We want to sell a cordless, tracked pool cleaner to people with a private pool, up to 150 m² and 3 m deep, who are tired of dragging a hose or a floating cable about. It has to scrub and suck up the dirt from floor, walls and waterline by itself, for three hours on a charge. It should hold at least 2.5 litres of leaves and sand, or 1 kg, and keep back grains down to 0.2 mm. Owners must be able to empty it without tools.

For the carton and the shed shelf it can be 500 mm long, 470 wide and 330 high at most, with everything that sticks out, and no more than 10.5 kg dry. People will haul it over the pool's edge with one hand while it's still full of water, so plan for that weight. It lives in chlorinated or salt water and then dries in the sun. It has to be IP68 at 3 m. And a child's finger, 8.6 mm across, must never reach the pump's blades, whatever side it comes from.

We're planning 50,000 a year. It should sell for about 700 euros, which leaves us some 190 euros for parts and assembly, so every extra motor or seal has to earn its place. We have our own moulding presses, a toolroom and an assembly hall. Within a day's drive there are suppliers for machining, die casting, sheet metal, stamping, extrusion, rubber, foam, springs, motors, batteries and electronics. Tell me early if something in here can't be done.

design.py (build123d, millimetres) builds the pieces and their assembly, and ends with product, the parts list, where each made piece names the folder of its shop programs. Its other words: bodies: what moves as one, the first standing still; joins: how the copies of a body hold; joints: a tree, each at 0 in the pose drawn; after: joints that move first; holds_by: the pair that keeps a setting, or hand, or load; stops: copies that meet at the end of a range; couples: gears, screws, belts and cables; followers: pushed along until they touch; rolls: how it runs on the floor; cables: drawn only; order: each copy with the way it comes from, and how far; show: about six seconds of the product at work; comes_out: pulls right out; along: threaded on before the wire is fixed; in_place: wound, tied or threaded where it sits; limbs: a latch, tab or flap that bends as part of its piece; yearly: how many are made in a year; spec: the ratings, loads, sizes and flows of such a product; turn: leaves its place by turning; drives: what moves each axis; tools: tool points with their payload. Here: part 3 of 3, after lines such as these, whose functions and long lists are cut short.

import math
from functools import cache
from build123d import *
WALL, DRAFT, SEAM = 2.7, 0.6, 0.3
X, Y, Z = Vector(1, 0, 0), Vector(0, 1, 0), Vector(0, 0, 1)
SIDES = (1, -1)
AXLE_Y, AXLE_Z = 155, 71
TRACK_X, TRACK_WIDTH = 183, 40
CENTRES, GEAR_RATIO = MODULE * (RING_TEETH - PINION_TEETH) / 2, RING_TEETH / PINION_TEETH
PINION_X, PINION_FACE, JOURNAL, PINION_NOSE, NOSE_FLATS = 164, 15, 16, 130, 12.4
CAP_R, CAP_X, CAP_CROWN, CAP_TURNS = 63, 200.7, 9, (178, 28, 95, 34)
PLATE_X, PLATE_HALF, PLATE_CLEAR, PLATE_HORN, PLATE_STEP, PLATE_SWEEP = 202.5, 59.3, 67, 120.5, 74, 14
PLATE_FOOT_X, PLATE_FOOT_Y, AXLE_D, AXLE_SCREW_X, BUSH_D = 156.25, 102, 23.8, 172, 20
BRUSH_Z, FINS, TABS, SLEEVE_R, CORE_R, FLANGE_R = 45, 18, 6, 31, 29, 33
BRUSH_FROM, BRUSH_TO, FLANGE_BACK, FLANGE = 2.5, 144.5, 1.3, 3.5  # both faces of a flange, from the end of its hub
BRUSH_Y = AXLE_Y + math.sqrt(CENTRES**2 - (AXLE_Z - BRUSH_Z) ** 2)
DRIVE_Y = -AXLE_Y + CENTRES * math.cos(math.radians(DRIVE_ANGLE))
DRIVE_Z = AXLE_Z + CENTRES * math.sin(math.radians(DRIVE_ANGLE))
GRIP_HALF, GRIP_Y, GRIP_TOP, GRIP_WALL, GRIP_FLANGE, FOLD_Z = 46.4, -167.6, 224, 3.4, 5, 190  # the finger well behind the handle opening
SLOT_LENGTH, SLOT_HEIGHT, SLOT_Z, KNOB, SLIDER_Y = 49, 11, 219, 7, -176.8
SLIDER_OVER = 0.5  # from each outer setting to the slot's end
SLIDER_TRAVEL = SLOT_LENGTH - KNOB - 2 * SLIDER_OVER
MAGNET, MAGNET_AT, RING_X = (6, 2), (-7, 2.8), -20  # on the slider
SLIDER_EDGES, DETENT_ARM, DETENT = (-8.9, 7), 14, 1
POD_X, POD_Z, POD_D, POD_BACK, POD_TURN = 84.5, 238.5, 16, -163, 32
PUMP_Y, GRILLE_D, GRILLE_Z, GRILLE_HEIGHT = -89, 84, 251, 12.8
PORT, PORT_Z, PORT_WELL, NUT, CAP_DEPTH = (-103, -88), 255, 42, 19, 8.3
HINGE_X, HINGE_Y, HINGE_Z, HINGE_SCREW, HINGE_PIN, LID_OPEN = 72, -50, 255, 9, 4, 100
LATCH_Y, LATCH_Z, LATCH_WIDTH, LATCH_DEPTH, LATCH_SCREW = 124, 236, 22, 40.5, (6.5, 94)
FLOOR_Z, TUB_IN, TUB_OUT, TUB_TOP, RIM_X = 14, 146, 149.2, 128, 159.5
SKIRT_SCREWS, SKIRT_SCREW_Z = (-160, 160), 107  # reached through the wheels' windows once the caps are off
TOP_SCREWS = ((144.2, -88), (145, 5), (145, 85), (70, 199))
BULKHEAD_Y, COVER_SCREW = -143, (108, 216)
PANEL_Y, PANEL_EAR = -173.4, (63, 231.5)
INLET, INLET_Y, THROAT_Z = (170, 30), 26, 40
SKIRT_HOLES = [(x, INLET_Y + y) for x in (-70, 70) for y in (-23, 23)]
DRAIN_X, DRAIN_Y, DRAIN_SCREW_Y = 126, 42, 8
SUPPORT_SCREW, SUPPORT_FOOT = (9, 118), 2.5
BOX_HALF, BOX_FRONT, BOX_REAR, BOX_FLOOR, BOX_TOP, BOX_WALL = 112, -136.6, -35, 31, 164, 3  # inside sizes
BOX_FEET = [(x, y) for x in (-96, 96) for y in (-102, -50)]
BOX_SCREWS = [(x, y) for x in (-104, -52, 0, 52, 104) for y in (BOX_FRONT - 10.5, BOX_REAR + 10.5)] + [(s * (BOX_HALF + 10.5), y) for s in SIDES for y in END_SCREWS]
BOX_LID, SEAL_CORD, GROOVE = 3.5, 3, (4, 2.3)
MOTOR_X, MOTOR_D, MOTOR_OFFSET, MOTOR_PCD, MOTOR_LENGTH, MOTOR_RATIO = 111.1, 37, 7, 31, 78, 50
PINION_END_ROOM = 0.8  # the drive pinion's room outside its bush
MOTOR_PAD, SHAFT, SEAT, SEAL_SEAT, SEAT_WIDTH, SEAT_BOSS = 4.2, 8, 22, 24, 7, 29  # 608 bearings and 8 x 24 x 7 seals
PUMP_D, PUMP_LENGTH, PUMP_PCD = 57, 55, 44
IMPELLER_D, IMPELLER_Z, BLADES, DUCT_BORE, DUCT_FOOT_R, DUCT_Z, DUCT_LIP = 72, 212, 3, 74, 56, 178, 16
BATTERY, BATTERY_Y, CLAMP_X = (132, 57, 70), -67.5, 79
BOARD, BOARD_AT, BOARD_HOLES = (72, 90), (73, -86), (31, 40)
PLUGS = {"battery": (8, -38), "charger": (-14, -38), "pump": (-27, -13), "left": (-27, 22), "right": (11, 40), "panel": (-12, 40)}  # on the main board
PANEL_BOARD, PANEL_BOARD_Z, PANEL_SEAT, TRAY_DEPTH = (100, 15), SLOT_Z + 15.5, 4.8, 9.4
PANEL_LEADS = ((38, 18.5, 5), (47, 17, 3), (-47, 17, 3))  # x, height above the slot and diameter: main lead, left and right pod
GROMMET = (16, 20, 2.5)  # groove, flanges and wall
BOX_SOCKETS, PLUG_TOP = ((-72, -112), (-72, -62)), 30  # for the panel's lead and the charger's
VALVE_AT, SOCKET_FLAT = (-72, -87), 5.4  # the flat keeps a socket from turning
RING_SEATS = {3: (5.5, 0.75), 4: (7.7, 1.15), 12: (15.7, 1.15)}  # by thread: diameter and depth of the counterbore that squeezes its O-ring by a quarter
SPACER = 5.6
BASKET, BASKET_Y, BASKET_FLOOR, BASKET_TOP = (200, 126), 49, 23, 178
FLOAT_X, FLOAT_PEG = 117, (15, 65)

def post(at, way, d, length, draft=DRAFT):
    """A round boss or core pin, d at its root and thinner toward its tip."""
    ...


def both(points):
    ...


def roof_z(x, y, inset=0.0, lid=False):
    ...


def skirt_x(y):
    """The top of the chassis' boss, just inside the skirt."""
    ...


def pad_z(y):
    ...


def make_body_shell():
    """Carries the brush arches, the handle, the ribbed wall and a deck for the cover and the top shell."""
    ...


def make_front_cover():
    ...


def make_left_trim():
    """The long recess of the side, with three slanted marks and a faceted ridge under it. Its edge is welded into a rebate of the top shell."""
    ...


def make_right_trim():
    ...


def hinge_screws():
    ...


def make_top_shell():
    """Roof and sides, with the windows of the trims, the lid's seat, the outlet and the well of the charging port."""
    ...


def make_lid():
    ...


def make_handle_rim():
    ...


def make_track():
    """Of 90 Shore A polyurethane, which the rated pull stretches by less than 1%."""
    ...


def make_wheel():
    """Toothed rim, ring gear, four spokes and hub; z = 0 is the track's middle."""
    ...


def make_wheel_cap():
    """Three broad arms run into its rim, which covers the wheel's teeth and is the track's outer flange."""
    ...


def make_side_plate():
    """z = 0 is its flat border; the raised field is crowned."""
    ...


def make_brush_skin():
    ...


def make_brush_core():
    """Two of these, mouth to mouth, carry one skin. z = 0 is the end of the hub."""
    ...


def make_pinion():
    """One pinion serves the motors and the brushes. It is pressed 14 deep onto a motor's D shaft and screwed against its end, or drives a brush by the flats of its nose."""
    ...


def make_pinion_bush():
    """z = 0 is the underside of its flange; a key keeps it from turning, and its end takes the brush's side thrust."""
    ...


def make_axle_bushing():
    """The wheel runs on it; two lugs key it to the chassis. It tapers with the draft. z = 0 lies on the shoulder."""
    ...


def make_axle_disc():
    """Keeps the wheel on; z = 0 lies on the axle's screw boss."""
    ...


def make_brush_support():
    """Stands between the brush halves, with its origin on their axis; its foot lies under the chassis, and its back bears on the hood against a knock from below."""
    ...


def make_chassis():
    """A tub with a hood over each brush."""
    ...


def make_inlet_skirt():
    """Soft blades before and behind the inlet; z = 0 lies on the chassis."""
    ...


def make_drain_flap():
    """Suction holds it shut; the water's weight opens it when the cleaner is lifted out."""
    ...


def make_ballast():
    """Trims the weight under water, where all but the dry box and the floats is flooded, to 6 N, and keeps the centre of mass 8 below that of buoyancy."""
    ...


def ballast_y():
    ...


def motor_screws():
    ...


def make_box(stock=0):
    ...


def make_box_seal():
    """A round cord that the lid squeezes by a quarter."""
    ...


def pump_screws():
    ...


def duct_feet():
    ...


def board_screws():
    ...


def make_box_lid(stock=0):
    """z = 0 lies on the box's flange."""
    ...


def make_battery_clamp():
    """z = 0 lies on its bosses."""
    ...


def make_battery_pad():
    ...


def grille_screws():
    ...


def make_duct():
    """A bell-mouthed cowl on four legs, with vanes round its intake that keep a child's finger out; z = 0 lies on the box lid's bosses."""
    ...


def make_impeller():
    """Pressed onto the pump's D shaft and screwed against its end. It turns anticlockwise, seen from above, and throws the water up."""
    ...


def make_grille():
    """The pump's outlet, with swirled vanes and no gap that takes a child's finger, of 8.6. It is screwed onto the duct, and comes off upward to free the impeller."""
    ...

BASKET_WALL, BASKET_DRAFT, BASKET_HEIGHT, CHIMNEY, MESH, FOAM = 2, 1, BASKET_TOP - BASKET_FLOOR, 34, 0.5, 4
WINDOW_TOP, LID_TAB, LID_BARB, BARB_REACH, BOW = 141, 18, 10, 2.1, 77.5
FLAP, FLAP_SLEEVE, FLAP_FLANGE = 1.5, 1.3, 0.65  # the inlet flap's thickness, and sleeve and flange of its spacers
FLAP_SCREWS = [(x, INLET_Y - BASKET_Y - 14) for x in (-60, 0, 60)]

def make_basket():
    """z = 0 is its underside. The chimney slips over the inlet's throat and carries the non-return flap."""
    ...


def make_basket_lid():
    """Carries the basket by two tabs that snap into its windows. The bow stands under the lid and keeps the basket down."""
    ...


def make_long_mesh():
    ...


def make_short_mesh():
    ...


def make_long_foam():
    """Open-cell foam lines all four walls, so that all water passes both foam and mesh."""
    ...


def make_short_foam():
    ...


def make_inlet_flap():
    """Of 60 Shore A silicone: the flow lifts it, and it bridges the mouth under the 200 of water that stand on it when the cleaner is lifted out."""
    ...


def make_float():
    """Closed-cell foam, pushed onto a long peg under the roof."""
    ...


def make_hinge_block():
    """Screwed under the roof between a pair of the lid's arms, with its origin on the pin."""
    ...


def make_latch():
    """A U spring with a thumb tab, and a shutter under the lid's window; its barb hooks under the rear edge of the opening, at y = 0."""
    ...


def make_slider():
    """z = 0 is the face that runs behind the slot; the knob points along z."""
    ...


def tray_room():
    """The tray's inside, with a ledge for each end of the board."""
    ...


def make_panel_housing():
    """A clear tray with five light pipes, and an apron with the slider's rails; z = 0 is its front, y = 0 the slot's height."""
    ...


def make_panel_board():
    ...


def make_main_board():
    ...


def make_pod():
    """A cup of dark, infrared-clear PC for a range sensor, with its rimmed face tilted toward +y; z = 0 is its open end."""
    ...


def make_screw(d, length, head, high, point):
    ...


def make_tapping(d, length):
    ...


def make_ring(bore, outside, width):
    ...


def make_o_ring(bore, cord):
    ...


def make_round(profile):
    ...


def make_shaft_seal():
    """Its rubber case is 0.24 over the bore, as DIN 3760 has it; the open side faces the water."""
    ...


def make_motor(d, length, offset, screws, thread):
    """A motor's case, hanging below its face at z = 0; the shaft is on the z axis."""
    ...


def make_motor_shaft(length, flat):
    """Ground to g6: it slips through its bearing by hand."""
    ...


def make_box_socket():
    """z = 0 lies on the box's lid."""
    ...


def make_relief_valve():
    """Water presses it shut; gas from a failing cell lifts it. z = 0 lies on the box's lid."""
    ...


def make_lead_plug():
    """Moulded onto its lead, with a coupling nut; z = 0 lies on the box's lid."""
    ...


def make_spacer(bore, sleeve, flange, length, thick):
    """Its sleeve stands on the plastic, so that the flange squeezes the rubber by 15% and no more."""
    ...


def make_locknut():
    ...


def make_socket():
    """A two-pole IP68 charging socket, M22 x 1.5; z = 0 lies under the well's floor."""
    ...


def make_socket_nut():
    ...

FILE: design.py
def make_port_cap():
    """Screws onto the charging socket, M22 x 1.5, until it seats beside its O-ring; the stud on top takes the tether."""
    with BuildPart() as cap:
        with BuildSketch(Plane.XZ):
            Polygon((11, 0), (13.6, 0), (12.6, 13.5), (11.4, 15), (3.6, 15), (3.2, 16.4), (2, 16.6), (1.8, 18.4), (0, 18.4), (0, CAP_DEPTH), (8.6, CAP_DEPTH), (8.6, CAP_DEPTH + 1.4), (11, CAP_DEPTH + 1.4), align=None)
        revolve(axis=Axis.Z)
        with PolarLocations(12.7, 12):
            Cone(1.5, 0.8, 13, align=(Align.CENTER, Align.CENTER, Align.MIN))
    return cap.part


def make_block(size, radius):
    with BuildPart() as block:
        with BuildSketch():
            RectangleRounded(*size[:2], radius)
        extrude(amount=size[2])
    return block.part


def make_potting():
    """Clear resin, poured under vacuum until it has buried both sides of the panel's board; the lamps shine through it."""
    with BuildPart() as resin:
        add(tray_room())
        split(bisect_by=Plane.XY.offset(0.4 - TRAY_DEPTH))
        add([Pos(0, PANEL_BOARD_Z - SLOT_Z, -PANEL_SEAT - 1.6) * make_panel_board(), *(post((x, y, -PANEL_SEAT - 1.6), -Z, d, 7, 0) for x, y, d in PANEL_LEADS)], mode=Mode.SUBTRACT)
    return resin.part


def make_grommet():
    groove, flange, wall = GROMMET[0] / 2, GROMMET[1] / 2, GROMMET[2] / 2
    half = [(flange - 1, wall + 2), (flange, wall + 1), (flange, wall), (groove, wall), (groove, -wall), (flange, -wall), (flange, -wall - 1), (flange - 1, -wall - 2)]
    return make_round([(PANEL_LEADS[0][2] / 2, wall + 2), *half, (PANEL_LEADS[0][2] / 2, -wall - 2)])


# ---------------------------------------------------------------- Places
def outward(side, x, y, z, turn=0):
    """On the left (1) or right (-1) side, with the piece's z pointing out and its y up."""
    return Plane(origin=(side * x, y, z), x_dir=Y * side, z_dir=X * side).location * Rot(0, 0, turn)


def forward(x, y, z, turn=0):
    return Plane(origin=(x, y, z), x_dir=X, z_dir=-Y).location * Rot(0, 0, turn)


def downward(x, y, z):
    return Pos(x, y, z) * Rot(180, 0, 0)


def meshed(side, y, z):
    """The turn at which a pinion at (y, z) meshes with its wheel's ring gear."""
    return (1 - GEAR_RATIO) * math.degrees(math.atan2(z - AXLE_Z, side * (y - math.copysign(AXLE_Y, y))))


def on_drive(side, x):
    return outward(side, x, DRIVE_Y, DRIVE_Z, meshed(side, DRIVE_Y, DRIVE_Z))


def on_brush(side, end, x):
    return outward(side, x, end * BRUSH_Y, BRUSH_Z, meshed(side, end * BRUSH_Y, BRUSH_Z))


def in_basket(turn, inset):
    """Against the inside of one of the basket's leaning walls."""
    depth = BASKET[turn % 180 == 0] / 2 - BASKET_WALL
    return Pos(0, BASKET_Y, BASKET_TOP) * Rot(0, 0, turn) * Pos(0, -depth, 0) * Rot(BASKET_DRAFT, 0, 0) * Pos(0, inset, 78.5 - BASKET_HEIGHT) * Rot(-90, 0, 0)


CORNERS = [(side, end) for end in (-1, 1) for side in SIDES]  # front left, front right, rear left, rear right
LID_TOP, SEAT_X, PINION_SEAT = BOX_TOP + BOX_LID, MOTOR_X + MOTOR_PAD, TUB_IN + 1.2
KNOB_X, CLAMP_Z, BOARD_Z, FLAP_Z = SLIDER_TRAVEL / 2, BOX_FLOOR + 9, BOX_TOP - 8, BASKET_FLOOR + CHIMNEY
MOTOR_END, PANEL_BACK, BATTERY_TOP = MOTOR_X - MOTOR_LENGTH, PANEL_Y + PANEL_SEAT + 1.6, BOX_FLOOR + BATTERY[2]
DRAIN_SCREWS = both([(DRAIN_X + d, DRAIN_SCREW_Y) for d in (-7, 7)])
SUPPORT_SCREWS = both([(SUPPORT_SCREW[0], end * SUPPORT_SCREW[1]) for end in (-1, 1)])
MOTOR_HOLES = [(y - DRIVE_Y, z - DRIVE_Z) for y, z in motor_screws()]
PUMP_HOLES = [(x, y - PUMP_Y) for x, y in pump_screws()]
DRIVE_SHAFT, PUMP_SHAFT, CAP_Z = PINION_SEAT + PINION_END_ROOM - WALL - MOTOR_X, IMPELLER_Z + 3 - BOX_TOP, PORT_Z + NUT + 0.6

if __name__ == "__main__":
    track, wheel, wheel_cap, side_plate, pinion = make_track(), make_wheel(), make_wheel_cap(), make_side_plate(), make_pinion()
    bush, bushing, disc, brush_skin, core, support = make_pinion_bush(), make_axle_bushing(), make_axle_disc(), make_brush_skin(), make_brush_core(), make_brush_support()
    drain_flap, long_mesh, short_mesh, foam_float, hinge_block, pod = make_drain_flap(), make_long_mesh(), make_short_mesh(), make_float(), make_hinge_block(), make_pod()
    long_foam, short_foam, hinge_pin = make_long_foam(), make_short_foam(), make_round([(0, -8), (1.6, -8), (HINGE_PIN / 2, -7.5), (HINGE_PIN / 2, 7.5), (1.6, 8), (0, 8)])
    gearmotor, drive_shaft = make_motor(MOTOR_D, MOTOR_LENGTH, MOTOR_OFFSET, MOTOR_HOLES, 3), make_motor_shaft(DRIVE_SHAFT, 15.5)
    outer_ring, inner_ring, shaft_seal = make_ring(12.7, SEAT, SEAT_WIDTH), make_ring(SHAFT, 12.5, SEAT_WIDTH), make_shaft_seal()
    flap_spacer, floor_spacer, locknut, sensor = make_spacer(3.1, SPACER - 1, 7, FLAP_SLEEVE, FLAP_FLANGE), make_spacer(3.7, SPACER, 9, 1.7, 0.8), make_locknut(), make_round([(0, 0), (5.7, 0), (5.7, 8), (0, 8)])
    ring_3, ring_4, ring_12 = make_o_ring(3, 1), make_o_ring(4, 1.5), make_o_ring(12, 1.5)
    m4, flanged_3, flanged_4 = make_screw(4, 10, 8, 3.1, False), make_screw(3, 8, 6.9, 1.65, False), make_screw(4, 10, 9.4, 2.2, False)
    tapping = {size: make_tapping(*size) for size in ((2.9, 9.5), (2.9, 13), (3.5, 9.5), (3.5, 13), (4.2, 16), (4.2, 19), (4.2, 32))}
    seats = [outward(s, SEAT_X, DRIVE_Y, DRIVE_Z) for s in SIDES] + [Pos(0, PUMP_Y, LID_TOP)]
    assembly = Compound(children=[
        Pos(0, 0, 0) * make_chassis(),  # Chassis-1
        Pos(0, 0, 0) * make_body_shell(),  # Body shell-1
        Pos(0, 0, 0) * make_front_cover(),  # Front cover-1
        Pos(0, 0, 0) * make_top_shell(),  # Top shell-1
        Pos(0, 0, 0) * make_left_trim(),  # Left trim-1
        Pos(0, 0, 0) * make_right_trim(),  # Right trim-1
        Pos(0, 0, 0) * make_lid(),  # Lid-1
        Pos(0, 0, 0) * make_handle_rim(),  # Handle rim-1
        Pos(0, PUMP_Y, GRILLE_Z) * make_grille(),  # Outlet grille-1
        *[outward(s, TRACK_X, 0, AXLE_Z) * track for s in SIDES],  # Track
        *[outward(s, TRACK_X, e * AXLE_Y, AXLE_Z) * wheel for s, e in CORNERS],  # Wheel
        *[outward(s, CAP_X, e * AXLE_Y, AXLE_Z, turn) * wheel_cap for (s, e), turn in zip(CORNERS, CAP_TURNS)],  # Wheel cap
        *[outward(s, PLATE_X, 0, AXLE_Z) * side_plate for s in SIDES],  # Side plate
        *[outward(s, RIM_X, e * AXLE_Y, AXLE_Z) * bushing for s, e in CORNERS],  # Axle bushing
        *[outward(s, AXLE_SCREW_X, e * AXLE_Y, AXLE_Z) * disc for s, e in CORNERS],  # Axle disc
        *[on_drive(s, PINION_X + PINION_END_ROOM) * pinion for s in SIDES],  # Pinion
        *[on_brush(s, e, PINION_X) * pinion for s, e in CORNERS],  # Pinion
        *[outward(s, RIM_X, DRIVE_Y, DRIVE_Z) * bush for s in SIDES],  # Pinion bush
        *[outward(s, RIM_X, e * BRUSH_Y, BRUSH_Z) * bush for s, e in CORNERS],  # Pinion bush
        *[on_brush(s, e, (BRUSH_FROM + BRUSH_TO) / 2) * brush_skin for s, e in CORNERS],  # Brush skin
        *[on_brush(s, e, x) * Rot(0, flip, 0) * core for s, e in CORNERS for x, flip in ((BRUSH_FROM, 0), (BRUSH_TO, 180))],  # Brush core
        *[Pos(0, e * BRUSH_Y, BRUSH_Z) * Rot(0, 0, 90 + 90 * e) * support for e in (-1, 1)],  # Brush support
        Pos(0, INLET_Y, FLOOR_Z) * make_inlet_skirt(),  # Inlet skirt-1
        *[Pos(s * DRAIN_X, DRAIN_SCREW_Y, FLOOR_Z - 2) * drain_flap for s in SIDES],  # Drain flap
        Pos(0, ballast_y(), FLOOR_Z + WALL) * make_ballast(),  # Ballast plate-1
        Pos(0, 0, 0) * make_box(),  # Dry box-1
        Pos(0, 0, BOX_TOP - GROOVE[1] / 2) * make_box_seal(),  # Box seal-1
        Pos(0, 0, BOX_TOP) * make_box_lid(),  # Box lid-1
        *[outward(s, MOTOR_X, DRIVE_Y, DRIVE_Z, 90 - 90 * s) * gearmotor for s in SIDES],  # Gearmotor
        *[on_drive(s, MOTOR_X) * drive_shaft for s in SIDES],  # Gearmotor shaft
        Pos(0, PUMP_Y, BOX_TOP) * make_motor(PUMP_D, PUMP_LENGTH, 0, PUMP_HOLES, 4),  # Pump motor-1
        Pos(0, PUMP_Y, BOX_TOP) * make_motor_shaft(PUMP_SHAFT, 18),  # Pump rotor-1
        *[seat * outer_ring for seat in seats],  # Bearing outer ring
        *[seat * inner_ring for seat in seats],  # Bearing inner ring
        *[seat * Pos(0, 0, SEAT_WIDTH) * shaft_seal for seat in seats],  # Shaft seal
        Pos(0, PUMP_Y, IMPELLER_Z) * make_impeller(),  # Impeller-1
        Pos(0, PUMP_Y, DUCT_Z) * make_duct(),  # Pump duct-1
        Pos(0, BATTERY_Y, BOX_FLOOR) * make_block(BATTERY, 8),  # Battery-1
        Pos(0, BATTERY_Y, BATTERY_TOP - 0.5) * make_battery_pad(),  # Battery pad-1
        Pos(0, BATTERY_Y, CLAMP_Z) * make_battery_clamp(),  # Battery clamp-1
        Pos(-98, -76, BOX_FLOOR) * make_block((18, 36, 30), 5),  # Desiccant-1
        downward(*BOARD_AT, BOARD_Z) * make_main_board(),  # Main board-1
        Pos(*BOX_SOCKETS[0], LID_TOP) * make_box_socket(),  # Panel socket-1
        Pos(*BOX_SOCKETS[1], LID_TOP) * make_box_socket(),  # Charger socket-1
        Pos(*VALVE_AT, LID_TOP) * make_relief_valve(),  # Relief valve-1
        *[Pos(x, y, LID_TOP - RING_SEATS[12][1] / 2) * ring_12 for x, y in (*BOX_SOCKETS, VALVE_AT)],  # Socket seal
        *[Pos(x, y, BOX_TOP - 4) * locknut for x, y in (*BOX_SOCKETS, VALVE_AT)],  # Locknut

        Pos(*BOX_SOCKETS[0], LID_TOP) * make_lead_plug(),  # Panel plug-1
        Pos(*BOX_SOCKETS[1], LID_TOP) * make_lead_plug(),  # Charger plug-1
        Pos(0, BASKET_Y, BASKET_FLOOR) * make_basket(),  # Basket-1
        Pos(0, BASKET_Y, BASKET_TOP) * make_basket_lid(),  # Basket lid-1
        *[in_basket(turn, 0) * long_mesh for turn in (0, 180)],  # Long mesh
        *[in_basket(turn, 0) * short_mesh for turn in (90, 270)],  # Short mesh
        *[in_basket(turn, MESH) * Pos(0, 3, 0) * long_foam for turn in (0, 180)],  # Long foam
        *[in_basket(turn, MESH) * Pos(0, 3, 0) * short_foam for turn in (90, 270)],  # Short foam
        Pos(0, BASKET_Y + FLAP_SCREWS[0][1], FLAP_Z) * make_inlet_flap(),  # Inlet flap-1
        *[Pos(s * FLOAT_X, 0, 0) * foam_float for s in SIDES],  # Float
        *[Pos(s * HINGE_X, HINGE_Y, HINGE_Z) * hinge_block for s in SIDES],  # Hinge block
        *[outward(s, HINGE_X, HINGE_Y, HINGE_Z) * hinge_pin for s in SIDES],  # Hinge pin
        Pos(0, LATCH_Y, LATCH_Z) * make_latch(),  # Latch-1
        forward(KNOB_X, SLIDER_Y, SLOT_Z) * make_slider(),  # Slider-1
        forward(KNOB_X + MAGNET_AT[0], SLIDER_Y + 3.1, SLOT_Z + MAGNET_AT[1]) * make_round([(0, 0), (MAGNET[0] / 2, 0), (MAGNET[0] / 2, MAGNET[1]), (0, MAGNET[1])]),  # Slider magnet-1
        forward(KNOB_X + RING_X, SLIDER_Y + 4.1, SLOT_Z) * make_ring(5.6, 13, 2),  # Friction ring-1
        forward(0, PANEL_Y, SLOT_Z) * make_panel_housing(),  # Panel housing-1
        forward(0, PANEL_BACK, PANEL_BOARD_Z) * make_panel_board(),  # Panel board-1
        forward(0, PANEL_Y, SLOT_Z) * make_potting(),  # Potting-1
        forward(PANEL_LEADS[0][0], BULKHEAD_Y + 1.4, SLOT_Z + PANEL_LEADS[0][1]) * make_grommet(),  # Grommet-1
        *[forward(s * POD_X, POD_BACK - 2, POD_Z, -POD_TURN * s) * pod for s in SIDES],  # Sensor pod
        *[forward(s * POD_X, POD_BACK - 2, POD_Z) * sensor for s in SIDES],  # Range sensor
        Pos(*PORT, PORT_Z - WALL) * make_socket(),  # Charging socket-1
        Pos(*PORT, PORT_Z) * make_socket_nut(),  # Socket nut-1
        Pos(*PORT, CAP_Z) * make_port_cap(),  # Port cap-1
        Pos(*PORT, CAP_Z + CAP_DEPTH + 0.7) * make_o_ring(17, 1.8),  # Cap seal-1
        *[outward(s, SEAT_X - RING_SEATS[3][1] / 2, y, z) * ring_3 for s in SIDES for y, z in motor_screws()],  # Motor screw seal
        *[outward(s, SEAT_X, y, z) * flanged_3 for s in SIDES for y, z in motor_screws()],  # Motor screw
        *[Pos(x, y, LID_TOP - RING_SEATS[4][1] / 2) * ring_4 for x, y in pump_screws()],  # Pump screw seal
        *[Pos(x, y, LID_TOP) * flanged_4 for x, y in pump_screws()],  # Pump screw
        *[on_drive(s, PINION_SEAT + PINION_END_ROOM) * m4 for s in SIDES],  # Shaft screw
        Pos(0, PUMP_Y, IMPELLER_Z + 3 + WALL) * m4,  # Shaft screw
        *[on_brush(s, e, PINION_SEAT) * tapping[4.2, 32] for s, e in CORNERS],  # Brush screw
        *[outward(s, AXLE_SCREW_X + 2.5, e * AXLE_Y, AXLE_Z) * tapping[4.2, 19] for s, e in CORNERS],  # Axle screw
        *[downward(x, y, FLOOR_Z) * tapping[4.2, 16] for x, y in BOX_FEET],  # Foot screw
        *[Pos(x, y, LID_TOP) * tapping[3.5, 13] for x, y in BOX_SCREWS],  # Box screw
        *[Pos(s * CLAMP_X, BATTERY_Y, CLAMP_Z + 2.5) * tapping[3.5, 9.5] for s in SIDES],  # Clamp screw
        *[downward(x, y, BOARD_Z - 1.6) * tapping[2.9, 9.5] for x, y in board_screws()],  # Board screw
        *[Pos(x, y, DUCT_Z + WALL) * tapping[3.5, 13] for x, y in duct_feet()],  # Duct screw
        *[Pos(x, PUMP_Y + y, GRILLE_Z + 0.5) * tapping[2.9, 9.5] for x, y in grille_screws()],  # Grille screw
        *[downward(x, y, FLOOR_Z) * floor_spacer for x, y in SKIRT_HOLES + DRAIN_SCREWS],  # Floor spacer
        *[downward(x, y, FLOOR_Z - 2.5) * tapping[3.5, 9.5] for x, y in SKIRT_HOLES + DRAIN_SCREWS],  # Floor screw
        *[downward(x, y, FLOOR_Z - SUPPORT_FOOT) * tapping[3.5, 9.5] for x, y in SUPPORT_SCREWS],  # Support screw
        *[outward(s, skirt_x(y) + 2.5, y, SKIRT_SCREW_Z) * tapping[3.5, 9.5] for y in SKIRT_SCREWS for s in SIDES],  # Shell screw
        *[outward(s, PLATE_FOOT_X + 2.5, e * PLATE_FOOT_Y, AXLE_Z) * tapping[3.5, 9.5] for s, e in CORNERS],  # Plate screw
        *[downward(x, y, pad_z(y) - 4.3) * tapping[3.5, 13] for x, y in both(TOP_SCREWS)],  # Deck screw
        *[Pos(s * COVER_SCREW[0], BULKHEAD_Y + 2.9, COVER_SCREW[1]) * Rot(-90, 0, 0) * tapping[3.5, 13] for s in SIDES],  # Cover screw
        *[Pos(s * PANEL_EAR[0], PANEL_Y + 5.4, PANEL_EAR[1]) * Rot(-90, 0, 0) * tapping[2.9, 9.5] for s in SIDES],  # Panel screw
        *[downward(x, y, HINGE_Z - 6) * tapping[2.9, 13] for x, y in hinge_screws()],  # Hinge screw
        *[downward(x, y, LATCH_Z - 2.5) * tapping[2.9, 9.5] for x, y in both([LATCH_SCREW])],  # Latch screw
        *[Pos(x, BASKET_Y + y, FLAP_Z) * flap_spacer for x, y in FLAP_SCREWS],  # Flap spacer
        *[Pos(x, BASKET_Y + y, FLAP_Z + FLAP_SLEEVE + FLAP_FLANGE) * tapping[2.9, 9.5] for x, y in FLAP_SCREWS],  # Flap screw
    ])


# ---------------------------------------------------------------- The product
def made(name, material, finish, **more):
    return name, {"folder": name.lower().replace(" ", "_"), "material": material, "finish": finish, **more}


def bought(name, what, finish="stainless steel", **more):
    return name, {"bought": what, "finish": finish, **more}


def copies(name, first, last=None):
    return [f"{name}-{k}" for k in (range(first, last + 1) if last else range(1, first + 1))]


def tapped(holes, d, pitch, top=0, depth=8):
    return [{"male": False, "d": d, "pitch": pitch, "from": [x, y, top], "to": [x, y, top - depth]} for x, y in holes]


def put(what, way, travel):
    return {"put": [what] if isinstance(what, str) else what, "from": list(way), "travel": travel}


def sided(name, travel, first=1, count=2):
    """Copies that alternate between the left and the right side, each put on from its side."""
    return [put([f"{name}-{k}" for k in range(first + (s < 0), first + count, 2)], X * s, travel) for s in SIDES]


def hinge(name, at, axis=X, **more):
    return {"name": name, "type": "hinge", "on": "frame", "moves": name, "at": list(at), "axis": list(axis), **more}


def lead(d, *corners, start="frame"):
    """Runs straight from corner to corner, and bends round each at a little over three diameters."""
    points = [Vector(corner) for corner in corners]
    ways = [(q - p).normalized() for p, q in zip(points, points[1:])]
    through = [(points[0], ways[0])]
    for corner, before, after in zip(points[1:], ways, ways[1:]):
        reach = 3.4 * d * math.tan(math.radians(before.get_angle(after)) / 2)
        through += [(corner - before * reach, before), (corner + after * reach, after)]
    through.append((points[-1], ways[-1]))
    return {"d": d, "finish": "black rubber", "through": [["frame" if k else start, list(at), list(way)] for k, (at, way) in enumerate(through)]}


def into_board(name, height, level):
    """Up from this level into a socket of the main board, which hangs with its parts downward."""
    x, y = BOARD_AT[0] + PLUGS[name][0], BOARD_AT[1] - PLUGS[name][1]
    return (x, y, level), (x, y, BOARD_Z - 1.6 - height)


def into_plug(k):
    return (*BOX_SOCKETS[k], LID_TOP + PLUG_TOP + 19), (*BOX_SOCKETS[k], LID_TOP + PLUG_TOP)


def out_of_socket(k):
    return (*BOX_SOCKETS[k], LID_TOP - 8), (*BOX_SOCKETS[k], LID_TOP - 30)


def out_of_panel(k, y):
    x, z, _ = PANEL_LEADS[k]
    return (x, PANEL_BACK, SLOT_Z + z), (x, y, SLOT_Z + z)


def male(d, pitch, start, end):
    return {"male": True, "d": d, "pitch": pitch, "from": [0, 0, start], "to": [0, 0, end]}


GRAPHITE, GLOSS, BLACK, TEAL, WHITE = "#343b43 plastic", "#252a30 plastic", "#18191b plastic", "#19d6ad plastic", "#ece9df plastic"
GEARMOTOR = f"brushless {MOTOR_D} mm spur geared motor 24 V 12 W, {MOTOR_RATIO}:1, 120 rpm, 0.6 N m, with driver and Hall feedback; 8 mm stainless D shaft, tapped M4"
PUMP_MOTOR = "brushless 57 mm motor 24 V 55 W, 2800 rpm, 0.18 N m, with driver and Hall feedback; 8 mm stainless D shaft, tapped M4"
SOCKET = "IP68 two-pole charging socket M22 with nut, 30 V 5 A"
SIDE_NAMES, CORNER_NAMES = ("left", "right"), ("front left", "front right", "rear left", "rear right")
MOTOR_TORQUE, MOTOR_RPM, MESH_EFFICIENCY, LATCH_TURN = 0.6, 120, 0.9, 4.5
SHAFTS = ("Gearmotor shaft-1", "Gearmotor shaft-2", "Pump rotor-1")
MESHES, FOAMS = (copies(f"Long {layer}", 2) + copies(f"Short {layer}", 2) for layer in ("mesh", "foam"))

product = {
    "name": "Cordless tracked pool cleaner",
    "yearly": 50000,
    "pieces": dict([
        made("Chassis", "ASA", GLOSS), made("Body shell", "ASA", GRAPHITE), made("Front cover", "ASA", GRAPHITE), made("Top shell", "ASA", GRAPHITE), made("Lid", "ASA", GRAPHITE),
        made("Left trim", "ASA", GRAPHITE), made("Right trim", "ASA", GRAPHITE), made("Handle rim", "ASA", TEAL), made("Outlet grille", "ASA", TEAL), made("Wheel cap", "ASA", GRAPHITE), made("Side plate", "ASA", GRAPHITE),
        made("Track", "TPU", "#2c2c2e rubber"), made("Wheel", "acetal (POM)", BLACK), made("Axle bushing", "HDPE", WHITE), made("Axle disc", "acetal (POM)", BLACK),
        made("Pinion", "acetal (POM)", WHITE), made("Pinion bush", "HDPE", WHITE),
        made("Brush skin", "rubber EPDM", "#222224 rubber"), made("Brush core", "PP", GLOSS), made("Brush support", "acetal (POM)", BLACK),
        made("Inlet skirt", "rubber EPDM", "black rubber"), made("Drain flap", "rubber EPDM", "black rubber"), made("Ballast plate", "stainless steel 316", "stainless steel"),
        made("Dry box", "PC-ABS V0", BLACK), made("Box lid", "PC-ABS V0", BLACK), made("Box seal", "silicone", "#c8452c rubber"),
        made("Impeller", "PA6-GF30", WHITE), made("Pump duct", "ABS", BLACK), made("Battery clamp", "PC-ABS V0", BLACK), made("Battery pad", "foam", "black foam"),
        made("Main board", "FR4", "green"), made("Panel board", "FR4", "green"),
        made("Basket", "PP", "#4a4f55 plastic"), made("Basket lid", "PP", "#4a4f55 plastic"), made("Long mesh", "PP", WHITE), made("Short mesh", "PP", WHITE),
        made("Long foam", "foam", "#3d78b8 foam"), made("Short foam", "foam", "#3d78b8 foam"), made("Inlet flap", "silicone", "#d8d8d0 rubber"), made("Float", "foam", "black foam"),
        made("Hinge block", "acetal (POM)", BLACK), made("Latch", "acetal (POM)", GLOSS), made("Slider", "acetal (POM)", GLOSS),
        made("Panel housing", "PC", "#46f0dc plastic"), made("Sensor pod", "PC", GLOSS),
        bought("Gearmotor", GEARMOTOR, "steel", grams=340, threads=tapped(MOTOR_HOLES, 3, 0.5)),
        bought("Gearmotor shaft", GEARMOTOR, grams=20, threads=tapped([(0, 0)], 4, 0.7, DRIVE_SHAFT, 10)),
        bought("Pump motor", PUMP_MOTOR, "steel", grams=550, threads=tapped(PUMP_HOLES, 4, 0.7)),
        bought("Pump rotor", PUMP_MOTOR, grams=27, threads=tapped([(0, 0)], 4, 0.7, PUMP_SHAFT, 10)),
        bought("Bearing outer ring", "BEARING 608"), bought("Bearing inner ring", "BEARING 608"),
        bought("Shaft seal", "double-lip shaft seal 8 x 24 x 7, FKM", "#5a3a2a rubber", material="rubber FKM", grams=4),
        bought("Battery", "lithium-ion pack 7S3P of 18650 cells, 25.2 V 7.8 Ah, with protection board and thermistor", "#2f6fd0 plastic", grams=1100),
        bought("Desiccant", "silica gel sachet 15 g, self-adhesive", "#d9c9a0 paint", grams=15),
        *(piece for name, rating in (("Panel", "eight-pole, 30 V 2 A"), ("Charger", "two-pole, 60 V 4 A")) for piece in (
            bought(f"{name} socket", f"IP68 keyed M12 socket with leads, {rating}", BLACK, material="PA6-GF30", grams=6, threads=[male(12, 1, 0, -8), male(12, 1, 4, 12)]),
            bought(f"{name} plug", f"IP68 keyed M12 plug moulded on its lead, {rating}", BLACK, material="TPU", grams=9, threads=tapped([(0, 0)], 12, 1, 12, 7.5)))),
        bought("Relief valve", "IP68 screw-in pressure relief valve M12 x 1, opens at 0.3 bar", BLACK, material="PA6-GF30", grams=4, threads=[male(12, 1, 0, -8)]),
        bought("Grommet", f"split EPDM grommet {PANEL_LEADS[0][2]} x {GROMMET[0]} x {GROMMET[2]}", "black rubber", material="rubber EPDM", grams=1.8),
        bought("Locknut", "locknut M12 x 1", BLACK, material="PA6-GF30", grams=1, threads=tapped([(0, 0)], 12, 1, 4, 4)),
        bought("Slider magnet", "MAGNET {}x{}".format(*MAGNET), "black paint"),  # epoxy-coated, against the pool's water
        bought("Friction ring", "closed-cell EPDM foam washer 5.6 x 13 x 2", "black foam", material="foam", grams=0.1), bought("Hinge pin", f"centre-grooved pin ISO 8742 {HINGE_PIN} x 16, A4", material="stainless steel 316", grams=1.6),
        bought("Potting", "clear polyurethane potting resin", "clear", material="resin", grams=9),
        bought("Range sensor", "potted infrared range sensor 5 V 0.05 W, 11.4 x 8", BLACK, grams=3),
        bought("Charging socket", SOCKET, BLACK, material="PA6", grams=22, threads=[male(22, 1.5, NUT + 11.6, 1)]),
        bought("Socket nut", "fluted nut M22 x 1.5 for the socket", GLOSS, material="PA6", grams=8, threads=tapped([(0, 0)], 22, 1.5, NUT, NUT)),
        bought("Port cap", "fluted sealing cap M22 x 1.5 for the socket, with tether", GLOSS, material="PA6", grams=5, threads=tapped([(0, 0)], 22, 1.5, CAP_DEPTH, CAP_DEPTH)),
        *(bought(f"{name} seal", f"ORING {size}", "black rubber") for name, size in (("Cap", "17x1.8"), ("Socket", "12x1.5"), ("Motor screw", "3x1"), ("Pump screw", "4x1.5"))),  # EPDM
        bought("Floor spacer", "flanged spacer 3.7 x 5.6 x 1.7, flange 9, A4", material="stainless steel 316", grams=0.5), bought("Flap spacer", f"flanged spacer 3.1 x 4.6 x {FLAP_SLEEVE}, flange 7, A4", material="stainless steel 316", grams=0.2),
        # All screws are of A4 stainless steel.
        bought("Motor screw", "flanged button screw ISO 7380-2 M3x8 with locking patch", material="stainless steel 316", grams=0.8, threads=[male(3, 0.5, 0, -8)]),
        bought("Pump screw", "flanged button screw ISO 7380-2 M4x10 with locking patch", material="stainless steel 316", grams=1.8, threads=[male(4, 0.7, 0, -10)]),
        bought("Shaft screw", "ISO7045 M4x10"), bought("Brush screw", "TAPPING 4.2x32"),  # flats carry the torque both ways; these only hold lengthwise
        bought("Axle screw", "TAPPING 4.2x19"), bought("Foot screw", "TAPPING 4.2x16"),
        *(bought(f"{name} screw", "TAPPING 3.5x13") for name in ("Box", "Duct", "Deck", "Cover")),
        *(bought(f"{name} screw", "TAPPING 3.5x9.5") for name in ("Clamp", "Floor", "Support", "Shell", "Plate")),
        *(bought(f"{name} screw", "TAPPING 2.9x9.5") for name in ("Board", "Panel", "Latch", "Flap", "Grille")),
        bought("Hinge screw", "TAPPING 2.9x13"),
    ]),
    "bodies": {
        "frame": [],
        **{f"{name} wheel": [f"Wheel-{k}", f"Wheel cap-{k}"] for k, name in enumerate(CORNER_NAMES, 1)},
        **{f"{name} pinion": [f"{piece}-{k}" for piece in ("Pinion", "Gearmotor shaft", "Bearing inner ring", "Shaft screw")] for k, name in enumerate(SIDE_NAMES, 1)},
        **{f"{name} brush": [f"Pinion-{k + 2}", f"Brush skin-{k}", f"Brush screw-{k}", *copies("Brush core", 2 * k - 1, 2 * k)] for k, name in enumerate(CORNER_NAMES, 1)},
        "impeller": ["Impeller-1", "Pump rotor-1", "Bearing inner ring-3", "Shaft screw-3"],
        "lid": ["Lid-1", "Latch-1", *copies("Latch screw", 2)],
        "slider": ["Slider-1", "Slider magnet-1", "Friction ring-1"],
        "port cap": ["Port cap-1", "Cap seal-1"],
        "basket": ["Basket-1", "Basket lid-1", "Inlet flap-1", *MESHES, *FOAMS, *copies("Flap spacer", 3), *copies("Flap screw", 3)],
    },
    "joins": [
        *([f"Wheel cap-{k}", f"Wheel-{k}", "snap"] for k in range(1, 5)),
        *([bush, "Chassis-1", "press"] for bush in copies("Pinion bush", 6)),
        *([f"Brush skin-{(k + 1) // 2}", f"Brush core-{k}", "press"] for k in range(1, 9)),
        *([f"{piece}-{k}", housing, "press"] for k, housing in enumerate(("Dry box-1", "Dry box-1", "Box lid-1"), 1) for piece in ("Bearing outer ring", "Shaft seal")),
        *([mesh, "Basket-1", "weld"] for mesh in MESHES),
        *([block, "Top shell-1", "press"] for block in copies("Float", 2)),
        *([pod, "Front cover-1", "glue"] for pod in copies("Sensor pod", 2)),
        *([f"Range sensor-{k}", f"Sensor pod-{k}", "glue"] for k in (1, 2)),
        ["Left trim-1", "Top shell-1", "weld"], ["Right trim-1", "Top shell-1", "weld"],
        *([f"Hinge pin-{k}", f"Hinge block-{k}", "press"] for k in (1, 2)),
        *([hub, shaft, "press"] for hub, shaft in zip(("Pinion-1", "Pinion-2", "Impeller-1"), SHAFTS)),
        *([f"Shaft screw-{k}", shaft, "glue"] for k, shaft in enumerate(SHAFTS, 1)),  # thread locker
        ["Handle rim-1", "Body shell-1", "snap"], ["Basket lid-1", "Basket-1", "snap"], ["Desiccant-1", "Dry box-1", "glue"], ["Battery pad-1", "Battery clamp-1", "glue"],
        ["Slider magnet-1", "Slider-1", "press"], ["Friction ring-1", "Slider-1", "press"], ["Cap seal-1", "Port cap-1", "press"],
        ["Potting-1", "Panel housing-1", "glue"], ["Potting-1", "Panel board-1", "glue"],
    ],
    "joints": [
        *(hinge(f"{name} wheel", (s * TRACK_X, e * AXLE_Y, AXLE_Z)) for name, (s, e) in zip(CORNER_NAMES, CORNERS)),
        *(hinge(f"{name} pinion", (s * SEAT_X, DRIVE_Y, DRIVE_Z)) for name, s in zip(SIDE_NAMES, SIDES)),
        *(hinge(f"{name} brush", (s * TUB_OUT, e * BRUSH_Y, BRUSH_Z)) for name, (s, e) in zip(CORNER_NAMES, CORNERS)),
        hinge("impeller", (0, PUMP_Y, LID_TOP), Z),
        hinge("lid", (0, HINGE_Y, HINGE_Z), range=[0, LID_OPEN], after={"latch": LATCH_TURN}, holds_by=["Latch-1", "Top shell-1"]),
        {"name": "slider", "type": "slide", "on": "frame", "moves": "slider", "at": [KNOB_X, SLIDER_Y, SLOT_Z], "axis": [1, 0, 0], "range": [-SLIDER_TRAVEL - SLIDER_OVER, SLIDER_OVER], "holds_by": ["Friction ring-1", "Panel housing-1"]},
        {"name": "port cap", "type": "screw", "on": "frame", "moves": "port cap", "at": [*PORT, CAP_Z], "axis": [0, 0, 1], "pitch": 1.5, "range": [0, 2160], "comes_out": True},
        {"name": "basket", "type": "slide", "on": "frame", "moves": "basket", "at": [0, INLET_Y, THROAT_Z], "axis": [0, 0, 1], "range": [0, 250], "after": {"latch": LATCH_TURN, "lid": LID_OPEN}, "comes_out": True, "holds_by": "hand"},
    ],
    "limbs": [{"name": "latch", "of": "Latch-1", "box": [[-LATCH_WIDTH, -18, -43], [LATCH_WIDTH, 3, 8]], "at": [0, LATCH_Y - 18, LATCH_Z - LATCH_DEPTH + 1], "axis": [1, 0, 0], "range": [0, LATCH_TURN]},
              {"name": "inlet flap", "of": "Inlet flap-1", "box": [[-INLET[0], 6, -1], [INLET[0], 40, FLAP + 1]], "at": [0, BASKET_Y + FLAP_SCREWS[0][1] + 6, FLAP_Z + FLAP / 2], "axis": [1, 0, 0], "range": [0, 60]},
              {"name": "detent", "of": "Slider-1", "box": [[-2.5, -11, -3], [DETENT_ARM - 1, SLIDER_EDGES[0] + 2.6, 1]], "at": [KNOB_X + DETENT_ARM, SLIDER_Y + 1, SLOT_Z + SLIDER_EDGES[0] + 1], "axis": [0, 1, 0], "range": [0, 4]}],
    "followers": [{"joint": "detent", "between": ["Slider-1", "Panel housing-1"], "toward": -1}],
    "stops": [*({"joint": "lid", "at": at, "between": ["Lid-1", "Top shell-1"]} for at in (0, LID_OPEN)), {"joint": "basket", "at": 0, "between": ["Basket-1", "Chassis-1"]},
              *({"joint": "slider", "at": at, "between": ["Slider-1", "Front cover-1"]} for at in (-SLIDER_TRAVEL - SLIDER_OVER, SLIDER_OVER))],
    "couples": [
        *({"follows": f"{name} pinion", "drive": f"front {name} wheel", "ratio": GEAR_RATIO, "between": [f"Pinion-{k}", f"Wheel-{k}"]} for k, name in enumerate(SIDE_NAMES, 1)),
        *({"follows": f"rear {name} wheel", "drive": f"front {name} wheel", "between": [f"Wheel-{k}", f"Wheel-{k + 2}"], "belt": f"Track-{k}"} for k, name in enumerate(SIDE_NAMES, 1)),
        *({"follows": f"{name} brush", "drive": f"{name} wheel", "ratio": GEAR_RATIO, "between": [f"Pinion-{k + 2}", f"Wheel-{k}"]} for k, name in enumerate(CORNER_NAMES, 1)),
    ],
    "drives": [
        *({"joint": f"front {name} wheel", "by": [f"Gearmotor-{k}", f"Gearmotor shaft-{k}"], "rated": round(MOTOR_TORQUE * GEAR_RATIO * MESH_EFFICIENCY, 1), "peak": 5, "speed": 6 * MOTOR_RPM / GEAR_RATIO} for k, name in enumerate(SIDE_NAMES, 1)),
        {"joint": "impeller", "by": ["Pump motor-1", "Pump rotor-1"], "rated": 0.18, "peak": 0.4, "speed": 6 * 2800},
    ],
    "tools": [{"on": "Basket-1", "at": [0, BASKET_Y, 80], "payload_kg": 1}],
    # Rails: pack 25.2 V (21 to 29.4), 5 A at most but for the start, by J1 and the 7 A fuse F1; the motors' rail behind the main switch Q1; 5 V 0.6 A from U1; 3.3 V 0.4 A from U2.
    # Charger 29.4 V 3 A: socket, two-core lead, charger plug, J2, fuse F2, switch Q5, diode D3 (the pins are dead when unplugged), pack. The controller closes Q5 only while the pack's thermistor reads 0 to 45 C.
    # Left and right gearmotor (0.6 A, 1.5 A peak) and pump motor (2.5 A, 5.5 A peak): five-core leads from J3, J4 and J5 to the drivers in their cases: supply, return, PWM, direction, Hall pulses.
    # Lamps, the slider's two reed switches and both range sensors (three-core leads): the panel board, by an eight-core lead through the panel plug to J6. R24 to R27 divide the sensors' 5 V outputs to 3 V for the controller.
    # In either working setting a reed switch makes the RUN wire. At OFF, or with the lead open, Q1 is open and U1 is shut down: all drives are cut, and the pack gives less than 0.1 mA. The motors have no brakes.
    # Q1 also needs the controller's DRIVE output, which a charger overrides. The controller stops all motors out of the water, where the pump's speed rises at the same duty, and slows them if the pack passes 50 C.
    "cables": [
        # the battery's and the gearmotors' leads lie in loops, so that they are plugged in with the box's lid lifted 150
        lead(4, (56, -42, BATTERY_TOP), (56, -42, 116), (-86, -42, 116), (-86, -72, 116), (-58, -72, 116), (-26, -54, 116), (58, -54, 116), *into_board("battery", 9.4, 116)),
        lead(4, (MOTOR_END, -122, DRIVE_Z), (14, -122, DRIVE_Z), (-18, -130, 113), (-92, -130, 113), (-92, -100, 116), (-62, -100, 119), (-24, -123, 120), (22, -123, 120), *into_board("left", 7, 120)),
        lead(4, (-MOTOR_END, -112, DRIVE_Z - 8), (-4, -112, DRIVE_Z - 8), (22, -108, 104), (46, -96, 113), (72, -72, 113), (102, -72, 113), (102, -104, 113), *into_board("right", 7, 118)),
        lead(4, (25.6, PUMP_Y + 12.5, 126), *into_board("pump", 9.4, 126)),
        # so do the shell's two, which are plugged in and screwed tight with the shell held 150 above its place
        lead(5, *out_of_panel(0, -126), (48, -100, 228), (48, -44, 216.5), (-48, -44, 216.5), (-48, -86, 216.5), *into_plug(0)),
        lead(5, *out_of_socket(0), (-30, -128, 130), (30, -128, 128), *into_board("panel", 6, 128)),
        lead(5, (*PORT, PORT_Z - WALL - 20), (*PORT, 198), (-95, -26, 196), (-131, -26, 192), (-131, -128, 206), (-92, -128, 212), (-90, -90, 216.5), *into_plug(1)),
        lead(5, *out_of_socket(1), (-34, -48, 128), (30, -48, 126), *into_board("charger", 9.4, 126)),
        *(lead(3, *out_of_panel(k, -152), (s * POD_X, -152, POD_Z), (s * POD_X, POD_BACK - 2, POD_Z)) for k, s in enumerate(SIDES, 1)),
        # the cap's tether
        lead(1, (PORT[0], PORT[1] - 2, CAP_Z + 17.4), (PORT[0], PORT[1] - 14, CAP_Z + 17.4), (PORT[0], PORT[1] - 22, CAP_Z + 12), (PORT[0], PORT[1] - 26, CAP_Z + 3), (PORT[0], PORT[1] - 26, roof_z(PORT[0], PORT[1] - 26)), start="port cap"),
    ],
    "order": [
        put("Chassis-1", Z, 0), put(["Inlet skirt-1", *copies("Drain flap", 2)], -Z, 20), put(copies("Floor spacer", 8), -Z, 20), put(copies("Floor screw", 8), -Z, 25),
        put("Ballast plate-1", Z, 130),
        {"group": "dry box", "steps": [
            put("Dry box-1", Z, 0),
            *(step for k, s in enumerate(SIDES, 1) for step in (
                put([f"Bearing outer ring-{k}", f"Bearing inner ring-{k}"], X * s, 20),
                {"put": [f"Gearmotor-{k}", f"Gearmotor shaft-{k}"], "path": [[-s * (DRIVE_SHAFT + 1), 0, 0], [0, 0, 100]]}, put(f"Shaft seal-{k}", X * s, 28),
                put(copies("Motor screw seal", 3 * k - 2, 3 * k), X * s, 20), put(copies("Motor screw", 3 * k - 2, 3 * k), X * s, 25))),
            put(["Battery-1", "Desiccant-1"], Z, 140),
            {"group": "clamp", "steps": [put("Battery clamp-1", Z, 0), put("Battery pad-1", -Z, 70)]}, put("@clamp", Z, 130), put(copies("Clamp screw", 2), Z, 135), put("Box seal-1", Z, 10),
            {"group": "box lid", "steps": [
                put("Box lid-1", Z, 0), put(["Bearing outer ring-3", "Bearing inner ring-3"], Z, 20), put(["Pump motor-1", "Pump rotor-1"], -Z, 65), put("Shaft seal-3", Z, 45),
                put(copies("Pump screw seal", 4), Z, 20), put(copies("Pump screw", 4), Z, 25),
                put(copies("Socket seal", 3), Z, 20), put(["Panel socket-1", "Charger socket-1", "Relief valve-1"], Z, 28), put(copies("Locknut", 3), -Z, 15),
                put("Main board-1", -Z, 55), put(copies("Board screw", 4), -Z, 20)]},
            put("@box lid", Z, 150), put(copies("Box screw", len(BOX_SCREWS)), Z, 25),
            put("Impeller-1", Z, 25), put("Shaft screw-3", Z, 25), put("Pump duct-1", Z, 55), put(copies("Duct screw", 4), Z, 90)]},
        put("@dry box", Z, 125), put(copies("Foot screw", 4), -Z, 30), *sided("Pinion bush", 50, count=6),
        *({"group": f"{name} brush", "steps": [put(f"Brush skin-{k}", Z, 0), put(f"Brush core-{2 * k - 1}", X * -s, 75), put(f"Brush core-{2 * k}", X * s, 75)]} for k, (name, (s, _)) in enumerate(zip(CORNER_NAMES, CORNERS), 1)),
        *(step for k, end in enumerate(("front", "rear"), 1) for step in (
            {"group": f"{end} roller", "steps": [put(f"Brush support-{k}", Z, 0), put(f"@{end} left brush", X, 20), put(f"@{end} right brush", -X, 20)]}, put(f"@{end} roller", -Z, 90))),
        put(copies("Support screw", 4), -Z, 25), *sided("Pinion", 65, count=6), *sided("Shaft screw", 60), *sided("Brush screw", 80, count=4),
        {"group": "basket", "steps": [
            put("Basket-1", Z, 0), put("Inlet flap-1", Z, 130), put(copies("Flap spacer", 3), Z, 130), put(copies("Flap screw", 3), Z, 135),
            *(put(layer, Z, 155) for layer in MESHES + FOAMS), put("Basket lid-1", Z, 25)]},
        put("@basket", Z, 150),
        put(["Panel plug-1", "Charger plug-1"], Z, 60),  # they hang on the slack of the shell's leads, and go on before it is lowered
        {"group": "shell", "steps": [
            put("Body shell-1", Z, 0), put("Handle rim-1", -Y, 60),
            {"group": "cover", "steps": [
                put("Front cover-1", Z, 0),
                *({"group": f"pod {k}", "steps": [put(f"Sensor pod-{k}", Z, 0), put(f"Range sensor-{k}", Y, 12)]} for k in (1, 2)), put("@pod 1", -Y, 25), put("@pod 2", -Y, 25),
                {"group": "slider", "steps": [put("Slider-1", Z, 0), put("Slider magnet-1", Y, 5), put("Friction ring-1", Y, 5)]}, put("@slider", Y, 70),
                {"group": "panel", "steps": [put("Panel housing-1", Z, 0), put("Panel board-1", Y, 15), {"put": ["Potting-1"], "in_place": "poured"}]}, put("@panel", Y, 70), put(copies("Panel screw", 2), Y, 60)]},
            put("@cover", (0, -0.99, 0.14), 110), put(copies("Cover screw", 2), Y, 25), put("Grommet-1", Y, 15),
            {"group": "top", "steps": [
                put("Top shell-1", Z, 0), put("Left trim-1", X, 50), put("Right trim-1", -X, 50), put("Charging socket-1", -Z, 145), put("Socket nut-1", Z, 30), put(copies("Float", 2), -Z, 110),
                {"put": ["Lid-1"], "turn": {"at": [0, HINGE_Y, HINGE_Z], "axis": [1, 0, 0], "angle": 30}, "path": [[0, 24, 0], [0, 0, 70]]},
                put(copies("Hinge block", 2), -Z, 120), put(copies("Hinge screw", 4), -Z, 120), *({"put": [f"Hinge pin-{k}"], "path": [[-s * 22, 0, 0], [0, 0, -120]]} for k, s in enumerate(SIDES, 1)),
                put("Latch-1", -Z, 110), put(copies("Latch screw", 2), -Z, 110)]},
            put("@top", Z, 130), put(copies("Deck screw", 8), -Z, 40)]},
        put("@shell", Z, 200), *sided("Shell screw", 45, count=4), put("Outlet grille-1", Z, 45), put(copies("Grille screw", 3), Z, 35),
        *sided("Side plate", 50), *sided("Plate screw", 60, count=4), *sided("Axle bushing", 50, count=4), *sided("Wheel", 50, count=4), *sided("Axle disc", 40, count=4), *sided("Axle screw", 55, count=4),
        {"put": copies("Track", 2), "in_place": "wound"},  # the endless tracks are stretched over the wheels
        *sided("Wheel cap", 20, count=4),
        {"group": "cap", "steps": [put("Port cap-1", Z, 0), put("Cap seal-1", -Z, 12)]}, put("@cap", Z, 15),
    ],
    # The wheels roll on the tracks, whose lower runs lie on the floor
    "rolls": {"along": [0, -1, 0], "wheels": [[f"front {name} wheel", f"Wheel-{k}"] for k, name in enumerate(SIDE_NAMES, 1)]},
    "show": [
        {"light": True, "move": {"slider": -SLIDER_TRAVEL}, "seconds": 0.5},
        {"move": {"roll": 600, "impeller": 3600, "inlet flap": 60}, "seconds": 2.8, "steady": True},
        {"move": {"latch": LATCH_TURN, "inlet flap": 0}, "seconds": 0.3}, {"move": {"lid": LID_OPEN}, "seconds": 1}, {"move": {"basket": 200}, "seconds": 1.2},
    ],
    "spec": {"size": [420, 452, 293], "grams": 9500, "volts": 25.2, "watts": 65, "ip": 68, "run_hours": 3,
             "loads": [{"on": "Body shell-1", "newtons": 230, "way": [0, -0.8, 0.6], "at": [0, GRIP_Y, GRIP_TOP - 12]},  # it is lifted out nose up by the grip, with 14 litres of water in it
                       {"on": "Basket lid-1", "newtons": 40, "way": [0, 0, 1], "at": [0, BASKET_Y, BASKET_TOP + BOW - 3]}]},
}
